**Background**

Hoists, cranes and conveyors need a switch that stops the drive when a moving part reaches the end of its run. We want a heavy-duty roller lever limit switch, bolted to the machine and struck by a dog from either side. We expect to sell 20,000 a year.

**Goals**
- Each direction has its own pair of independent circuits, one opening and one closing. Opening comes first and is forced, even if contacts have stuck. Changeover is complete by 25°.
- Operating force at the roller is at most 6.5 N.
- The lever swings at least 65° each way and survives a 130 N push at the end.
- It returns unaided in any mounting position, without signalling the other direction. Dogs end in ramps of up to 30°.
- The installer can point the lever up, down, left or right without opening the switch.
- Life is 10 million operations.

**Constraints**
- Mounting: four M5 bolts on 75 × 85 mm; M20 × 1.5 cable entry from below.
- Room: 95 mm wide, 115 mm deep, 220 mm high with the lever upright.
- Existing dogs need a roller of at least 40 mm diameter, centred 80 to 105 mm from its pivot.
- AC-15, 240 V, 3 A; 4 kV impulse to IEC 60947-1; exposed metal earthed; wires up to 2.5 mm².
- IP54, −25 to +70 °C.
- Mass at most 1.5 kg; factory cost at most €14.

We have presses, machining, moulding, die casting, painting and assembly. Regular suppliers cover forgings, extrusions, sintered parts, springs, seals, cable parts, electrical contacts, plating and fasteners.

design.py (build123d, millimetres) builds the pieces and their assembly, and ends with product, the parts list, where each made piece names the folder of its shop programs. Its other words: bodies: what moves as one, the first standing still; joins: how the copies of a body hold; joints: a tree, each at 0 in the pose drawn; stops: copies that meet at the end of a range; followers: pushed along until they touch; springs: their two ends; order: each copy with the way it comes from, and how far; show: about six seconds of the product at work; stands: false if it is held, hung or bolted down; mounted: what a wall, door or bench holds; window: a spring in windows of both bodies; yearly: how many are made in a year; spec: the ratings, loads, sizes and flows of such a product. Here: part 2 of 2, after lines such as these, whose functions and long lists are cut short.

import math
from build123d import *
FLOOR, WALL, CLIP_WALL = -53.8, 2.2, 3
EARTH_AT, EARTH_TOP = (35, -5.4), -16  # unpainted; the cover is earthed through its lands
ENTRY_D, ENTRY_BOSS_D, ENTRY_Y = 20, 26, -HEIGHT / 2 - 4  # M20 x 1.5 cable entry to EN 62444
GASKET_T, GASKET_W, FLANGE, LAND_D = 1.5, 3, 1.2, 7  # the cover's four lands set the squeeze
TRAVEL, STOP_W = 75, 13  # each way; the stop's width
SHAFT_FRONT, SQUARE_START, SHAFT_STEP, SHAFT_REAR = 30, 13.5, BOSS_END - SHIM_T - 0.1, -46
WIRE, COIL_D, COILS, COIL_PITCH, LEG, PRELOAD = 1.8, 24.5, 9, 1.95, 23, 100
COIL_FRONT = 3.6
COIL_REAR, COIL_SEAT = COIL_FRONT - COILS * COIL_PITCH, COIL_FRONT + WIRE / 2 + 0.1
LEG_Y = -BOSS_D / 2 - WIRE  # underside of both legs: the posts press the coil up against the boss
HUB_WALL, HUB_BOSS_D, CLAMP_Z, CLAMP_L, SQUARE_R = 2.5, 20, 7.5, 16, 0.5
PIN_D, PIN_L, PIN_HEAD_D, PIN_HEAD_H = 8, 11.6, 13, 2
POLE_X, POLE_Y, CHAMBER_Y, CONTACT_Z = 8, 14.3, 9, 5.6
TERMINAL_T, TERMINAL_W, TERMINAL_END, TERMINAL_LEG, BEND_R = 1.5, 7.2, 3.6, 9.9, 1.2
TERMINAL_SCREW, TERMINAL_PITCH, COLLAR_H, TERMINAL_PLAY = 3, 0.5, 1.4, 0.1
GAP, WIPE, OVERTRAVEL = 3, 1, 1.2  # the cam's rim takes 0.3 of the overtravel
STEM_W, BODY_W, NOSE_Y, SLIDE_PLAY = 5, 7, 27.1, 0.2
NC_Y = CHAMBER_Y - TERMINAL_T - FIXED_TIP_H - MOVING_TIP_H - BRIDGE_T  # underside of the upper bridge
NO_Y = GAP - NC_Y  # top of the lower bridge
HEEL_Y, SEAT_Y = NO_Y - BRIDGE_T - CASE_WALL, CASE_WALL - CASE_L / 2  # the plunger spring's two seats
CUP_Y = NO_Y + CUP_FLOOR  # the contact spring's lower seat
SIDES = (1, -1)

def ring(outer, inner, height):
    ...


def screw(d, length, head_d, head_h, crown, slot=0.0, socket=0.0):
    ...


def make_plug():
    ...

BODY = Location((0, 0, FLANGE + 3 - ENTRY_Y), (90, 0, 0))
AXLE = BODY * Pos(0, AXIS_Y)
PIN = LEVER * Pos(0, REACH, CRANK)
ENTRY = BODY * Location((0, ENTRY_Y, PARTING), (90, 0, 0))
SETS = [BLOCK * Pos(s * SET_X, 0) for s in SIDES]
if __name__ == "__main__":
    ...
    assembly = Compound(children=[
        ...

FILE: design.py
        BODY * Pos(*EARTH_AT, EARTH_TOP + 1.7) * screw(4, 10, 8, 2.4, 1.2, slot=1.2),  # Earth screw-1
        ENTRY * Pos(0, 0, (FLANGE - GASKET_T) / 2) * ring(25, ENTRY_D + 0.1, GASKET_T),  # Plug seal-1
        ENTRY * Pos(0, 0, FLANGE) * make_plug(),  # Blanking plug-1
    ])

def at(place, x=0.0, y=0.0, z=0.0):
    return list((place * Pos(x, y, z)).position)


def copies(name, *numbers):
    return [f"{name}-{n}" for n in numbers]


def made(folder, material, finish, **more):
    return {"folder": folder, "material": material, "finish": finish, **more}


def threaded(name, d, pitch, length, finish="zinc steel", material="steel"):
    return {"bought": name, "material": material, "finish": finish, "threads": [{"male": True, "d": d, "pitch": pitch, "from": [0, 0, 0], "to": [0, 0, -length]}]}


def put(names, way=(0, -1, 0), travel=30, **more):
    return {"put": names, "from": list(way), "travel": travel, **more}


def set_steps(k):
    """Contact set k: its tips are riveted, and all is laid into the open case from the front."""
    poles, steps = range(4 * k - 3, 4 * k + 1), []
    for n in poles:
        way = (0, 0, -1 if (n - 1) % 4 < 2 else 1)
        steps += [{"group": f"terminal {n}", "steps": [{"put": [f"Terminal-{n}"]}, put([f"Fixed tip-{n}"], way, 5)]}, put([f"@terminal {n}"], travel=15)]
    for n, up in ((2 * k - 1, 1), (2 * k, -1)):
        steps += [{"group": f"bridge {n}", "steps": [{"put": [f"Bridge-{n}"]}, put(copies("Moving tip", 2 * n - 1, 2 * n), (0, 0, up), 5)]}, put([f"@bridge {n}"], travel=15)]
    steps += [{"group": f"cup {k}", "steps": [{"put": [f"Spring cup-{k}"]}, put([f"Contact spring-{k}"], (0, 0, 1), 5)]}, put([f"@cup {k}"], travel=15)]
    return [put([f"Plunger-{k}"], travel=15), *steps, put([f"Plunger spring-{k}"], travel=15)]


FOUR, EIGHT, REAR, BELOW = range(1, 5), range(1, 9), (0, 1, 0), (0, 0, -1)
HANDS = ((1, "right", SETS[0]), (2, "left", SETS[1]))
BLUE = "#3b3f86 paint"
TIP = {"material": "silver-nickel 90/10, bonded to copper", "finish": "silver", "set": True}

product = {
    "name": "Roller lever limit switch",
    "yearly": 20000,
    "pieces": {
        "Housing": made("housing", "zinc", BLUE),
        "Cover": made("cover", "zinc", BLUE),
        "Gasket": made("gasket", "rubber NBR", "black rubber"),
        "Shaft": made("shaft", "stainless steel 303", "stainless steel"),
        "Driver": made("driver", "sintered steel", "steel"),
        "Return spring": made("return_spring", "spring steel", "blackened steel"),
        "Cam": made("cam", "acetal (POM)", "white plastic"),
        "Hub": made("hub", "aluminium A380", "aluminium"),
        "Lever": made("lever", "aluminium A380", "aluminium"),
        "Roller": made("roller", "PA6", "#1e1a22 plastic"),
        "Roller pin": made("roller_pin", "stainless steel 304", "stainless steel", set=True),
        "Contact case": made("contact_case", "PA6-GF30 V0", "dark grey plastic", set=True),
        "Contact lid": made("contact_lid", "PA6-GF30 V0", "light grey plastic"),
        "Plunger": made("plunger", "PBT-GF30 V0", "red plastic"),
        "Spring cup": made("spring_cup", "PBT-GF30 V0", "red plastic"),
        "Bridge": made("bridge", "brass C260", "brass"),
        "Terminal": made("terminal", "brass C260", "brass", threads=[{"male": False, "d": TERMINAL_SCREW, "pitch": TERMINAL_PITCH, "from": [0, 0, 0], "to": [0, 0, TERMINAL_T + COLLAR_H]}]),
        "Contact spring": made("contact_spring", "stainless steel 304", "stainless steel"),
        "Plunger spring": made("plunger_spring", "stainless steel 304", "stainless steel"),
        "Fixed tip": {"bought": "silver contact rivet 4 x 1.2, shank 2 x 2.5, 12 A", "grams": 0.2, **TIP},
        "Moving tip": {"bought": "silver contact rivet 4 x 1, shank 2 x 2, 10 A", "grams": 0.16, **TIP},
        "Cover screw": threaded("slotted pan head screw ISO 1580 M5 x 20", 5, 0.8, 20),
        "Spring washer": {"bought": "spring lock washer M5, DIN 127 B, 5.1 x 9.2 x 1.2", "material": "zinc steel", "finish": "zinc steel"},
        "Lever screw": threaded("slotted cheese head screw ISO 1207 M5 x 16, with locking patch DIN 267-28", 5, 0.8, 16),
        "Lever washer": {"bought": "ISO7089 M5"},
        "Clamp screw": threaded("low head socket screw DIN 7984 M8 x 16, black zinc, with locking patch DIN 267-28", 8, 1.25, CLAMP_L, "blackened steel"),
        "Terminal screw": threaded("slotted cheese head screw ISO 1207 M3 x 8", TERMINAL_SCREW, TERMINAL_PITCH, 8),
        "Clamp washer": {"bought": "square terminal washer 3.2 x 6.5 x 1", "material": "steel", "finish": "zinc steel"},
        "Block screw": threaded("thread-forming pan head screw DIN 7500 CE M4 x 20", 4, -0.7, 20),
        "Earth screw": threaded("slotted pan head screw ISO 1580 M4 x 10", 4, 0.7, 10),
        "Earth spring washer": {"bought": "spring lock washer M4, DIN 127 B, 4.1 x 7.6 x 0.9", "material": "zinc steel", "finish": "zinc steel"},
        "Earth washer": {"bought": "ISO7089 M4"},
        "Front bush": {"bought": "sintered bronze bush 12 x 15 x 16", "material": "sintered bronze SINT-A50, oil-soaked", "finish": "bronze", "grams": 6.7},
        "Seal washer": {"bought": "polyamide thrust washer 12.2 x 24 x 0.5", "material": "PA6", "finish": "black plastic"},
        "O-ring": {"bought": "ORING 12x2.5", "material": "rubber NBR"},
        "Thrust washer": {"bought": "shim ring 12 x 18 x 0.5, steel, DIN 988", "material": "steel strip, cold rolled", "finish": "steel"},
        "Circlip": {"bought": "shaft circlip DIN 471 12 x 1, groove 11.5 x 1.1", "material": "spring steel", "finish": "blackened spring steel", "grams": 0.496},
        "Earthing spring": {"bought": "compression spring, phosphor bronze, wire 0.6, outside 8.1, free length 9.8, 5 coils, 3 working", "material": "phosphor bronze", "finish": "bronze", "grams": 0.3},
        "Blanking plug": threaded("blanking plug M20 x 1.5, polyamide", ENTRY_D, 1.5, 8, "black plastic", "PA6"),
        "Plug seal": {"bought": "entry sealing washer M20, 20 x 25 x 1.5, NBR", "material": "rubber NBR", "finish": "black rubber"},
    },
    "bodies": {
        "frame": ["Housing-1"],
        # The hub fits the shaft's square in four ways, and the two thrust washers turn freely
        "arm": ["Shaft-1", "Thrust washer-1", "Driver-1", "Cam-1", "Circlip-1", "Hub-1", "Clamp screw-1", "Lever-1", "Roller pin-1",
                *copies("Lever washer", *FOUR), *copies("Lever screw", *FOUR)],
        "roller": ["Roller-1"],
        **{f"{hand} plunger": [f"Plunger-{k}"] for k, hand, _ in HANDS},
        **{f"{hand} {kind} bridge": [f"Bridge-{n}", *copies("Moving tip", 2 * n - 1, 2 * n), *cup]
           for k, hand, _ in HANDS for kind, n, cup in (("NC", 2 * k - 1, []), ("NO", 2 * k, [f"Spring cup-{k}"]))},
    },
    "joins": [
        ["Front bush-1", "Cover-1", "press"], ["Driver-1", "Shaft-1", "press"], ["Roller pin-1", "Lever-1", "stake"], ["Circlip-1", "Shaft-1", "snap"],
        ["Contact case-1", "Contact lid-1", "stake"], ["Gasket-1", "Cover-1", "glue"],  # the gasket's sheet is self-adhesive
        *[[f"Fixed tip-{n}", f"Terminal-{n}", "stake"] for n in EIGHT],
        *[[f"Moving tip-{n}", f"Bridge-{(n + 1) // 2}", "stake"] for n in EIGHT],
    ],
    "joints": [
        {"name": "lever", "type": "hinge", "on": "frame", "moves": "arm", "at": at(AXLE), "axis": [0, 1, 0], "range": [-TRAVEL, TRAVEL]},
        {"name": "roller", "type": "hinge", "on": "arm", "moves": "roller", "at": at(PIN, z=-PIN_L / 2), "axis": [0, 1, 0]},
        *[{"name": f"{hand} plunger", "type": "slide", "on": "frame", "moves": f"{hand} plunger", "at": at(b, z=CONTACT_Z), "axis": [0, 0, -1],
           "range": [0, GAP + WIPE + OVERTRAVEL]} for _, hand, b in HANDS],
        *[{"name": f"{hand} {kind}", "type": "slide", "on": f"{hand} plunger", "moves": f"{hand} {kind} bridge", "at": at(b, 0, y, CONTACT_Z), "axis": [0, 0, 1], "range": span}
          for _, hand, b in HANDS for kind, y, span in (("NC", NC_Y, [-SLIDE_PLAY, WIPE]), ("NO", NO_Y, [0, WIPE + OVERTRAVEL]))],
    ],
    "stops": [{"joint": "lever", "at": s * TRAVEL, "between": ["Driver-1", "Cover-1"]} for s in SIDES],
    "followers": [
        *[{"joint": f"{hand} plunger", "between": [f"Plunger-{k}", "Cam-1"], "toward": -1} for k, hand, _ in HANDS],
        *[{"joint": f"{hand} {kind}", "between": [f"Moving tip-{n}", f"Fixed tip-{n}"], "toward": way}
          for k, hand, _ in HANDS for kind, n, way in (("NC", 4 * k - 3, 1), ("NO", 4 * k - 1, -1))],
    ],
    "springs": [
        {"copy": "Earthing spring-1", "from": ["frame", at(AXLE, z=FLOOR)], "to": ["arm", at(AXLE, z=SHAFT_REAR)]},
        # Two-way torsion spring, 0.27 N m at rest and 0.47 at either stop: the driver lifts one leg while the other stays on its post,
        # so that frame and arm change legs with the direction
        {"copy": "Return spring-1", "from": ["frame", at(AXLE, -LEG, LEG_Y + WIRE / 2, COIL_REAR)], "to": ["arm", at(AXLE, LEG, LEG_Y + WIRE / 2, COIL_FRONT)], "window": True},
        *[{"copy": f"Plunger spring-{k}", "from": ["frame", at(b, 0, SEAT_Y, CONTACT_Z)], "to": [f"{hand} plunger", at(b, 0, HEEL_Y, CONTACT_Z)]} for k, hand, b in HANDS],
        *[{"copy": f"Contact spring-{k}", "from": [f"{hand} NO bridge", at(b, 0, CUP_Y, CONTACT_Z)], "to": [f"{hand} NC bridge", at(b, 0, NC_Y, CONTACT_Z)]} for k, hand, b in HANDS],
    ],
    "order": [
        {"put": ["Housing-1"]},
        {"group": "block", "steps": [  # the plunger springs are squeezed in between heel and seat, and stay there until the lid comes
            {"put": ["Contact case-1"]}, *set_steps(1), *set_steps(2), put(["Contact lid-1"], travel=15),
            put(copies("Clamp washer", *EIGHT), travel=40), put(copies("Terminal screw", *EIGHT), travel=45)]},
        put(["@block"], travel=55), put(copies("Block screw", 1, 2), travel=55),
        put(["Earth washer-1"], travel=20), put(["Earth spring washer-1"], travel=20), put(["Earth screw-1"]),
        put(["Plug seal-1"], BELOW, 10), put(["Blanking plug-1"], BELOW, 15), put(["Earthing spring-1"], travel=55),
        {"group": "head", "steps": [  # O-ring and cam get a PAO grease for -40 C, coil and thrust washers a light PAO damping grease against overswing; no silicone, which fouls the contacts
            {"put": ["Cover-1"]}, put(["Front bush-1"]), put(["Gasket-1"], REAR), put(["Return spring-1"], REAR),
            {"group": "spindle", "steps": [{"put": ["Shaft-1"]}, put(["Driver-1"], REAR, 55), put(["Cam-1"], REAR, 30), put(["Circlip-1"], REAR, 15), put(["Thrust washer-1"], travel=50)]},
            put(["@spindle"], REAR, 55), put(["O-ring-1"]), put(["Seal washer-1"]), put(["Hub-1"]), put(["Clamp screw-1"], (-1, 0, 0), 25)]},
        put(["@head"], travel=60), put(copies("Spring washer", *FOUR), travel=10), put(copies("Cover screw", *FOUR)),
        {"group": "lever", "steps": [{"put": ["Roller pin-1"]}, put(["Roller-1"], travel=25), put(["Lever-1"], travel=20)]},
        put(["@lever"], travel=20), put(copies("Lever washer", *FOUR), travel=15), put(copies("Lever screw", *FOUR)),
    ],
    "show": [
        {"move": {"lever": 60, "roller": -200}, "seconds": 1.8}, {"move": {"lever": 0}, "seconds": 0.8},
        {"move": {"lever": -TRAVEL, "roller": 60}, "seconds": 2.2}, {"move": {"lever": 0}, "seconds": 1},
    ],
    "stands": False,
    "mounted": ["Housing-1"],
    "spec": {
        "grams": 1150, "volts": 240, "ip": 54,  # AC-15, 3 A; the fuse is in the machine's control circuit
        "mates": [["Housing-1", "M20x1.5"]],
        "work": [{"drive": "lever", "by": "hand", "out": f"{hand} plunger", "travel": GAP + WIPE} for _, hand, _ in HANDS],
        "loads": [{"joint": "lever", "newton_metres": 14}],  # 150 N on the roller, against the stop
    },
}
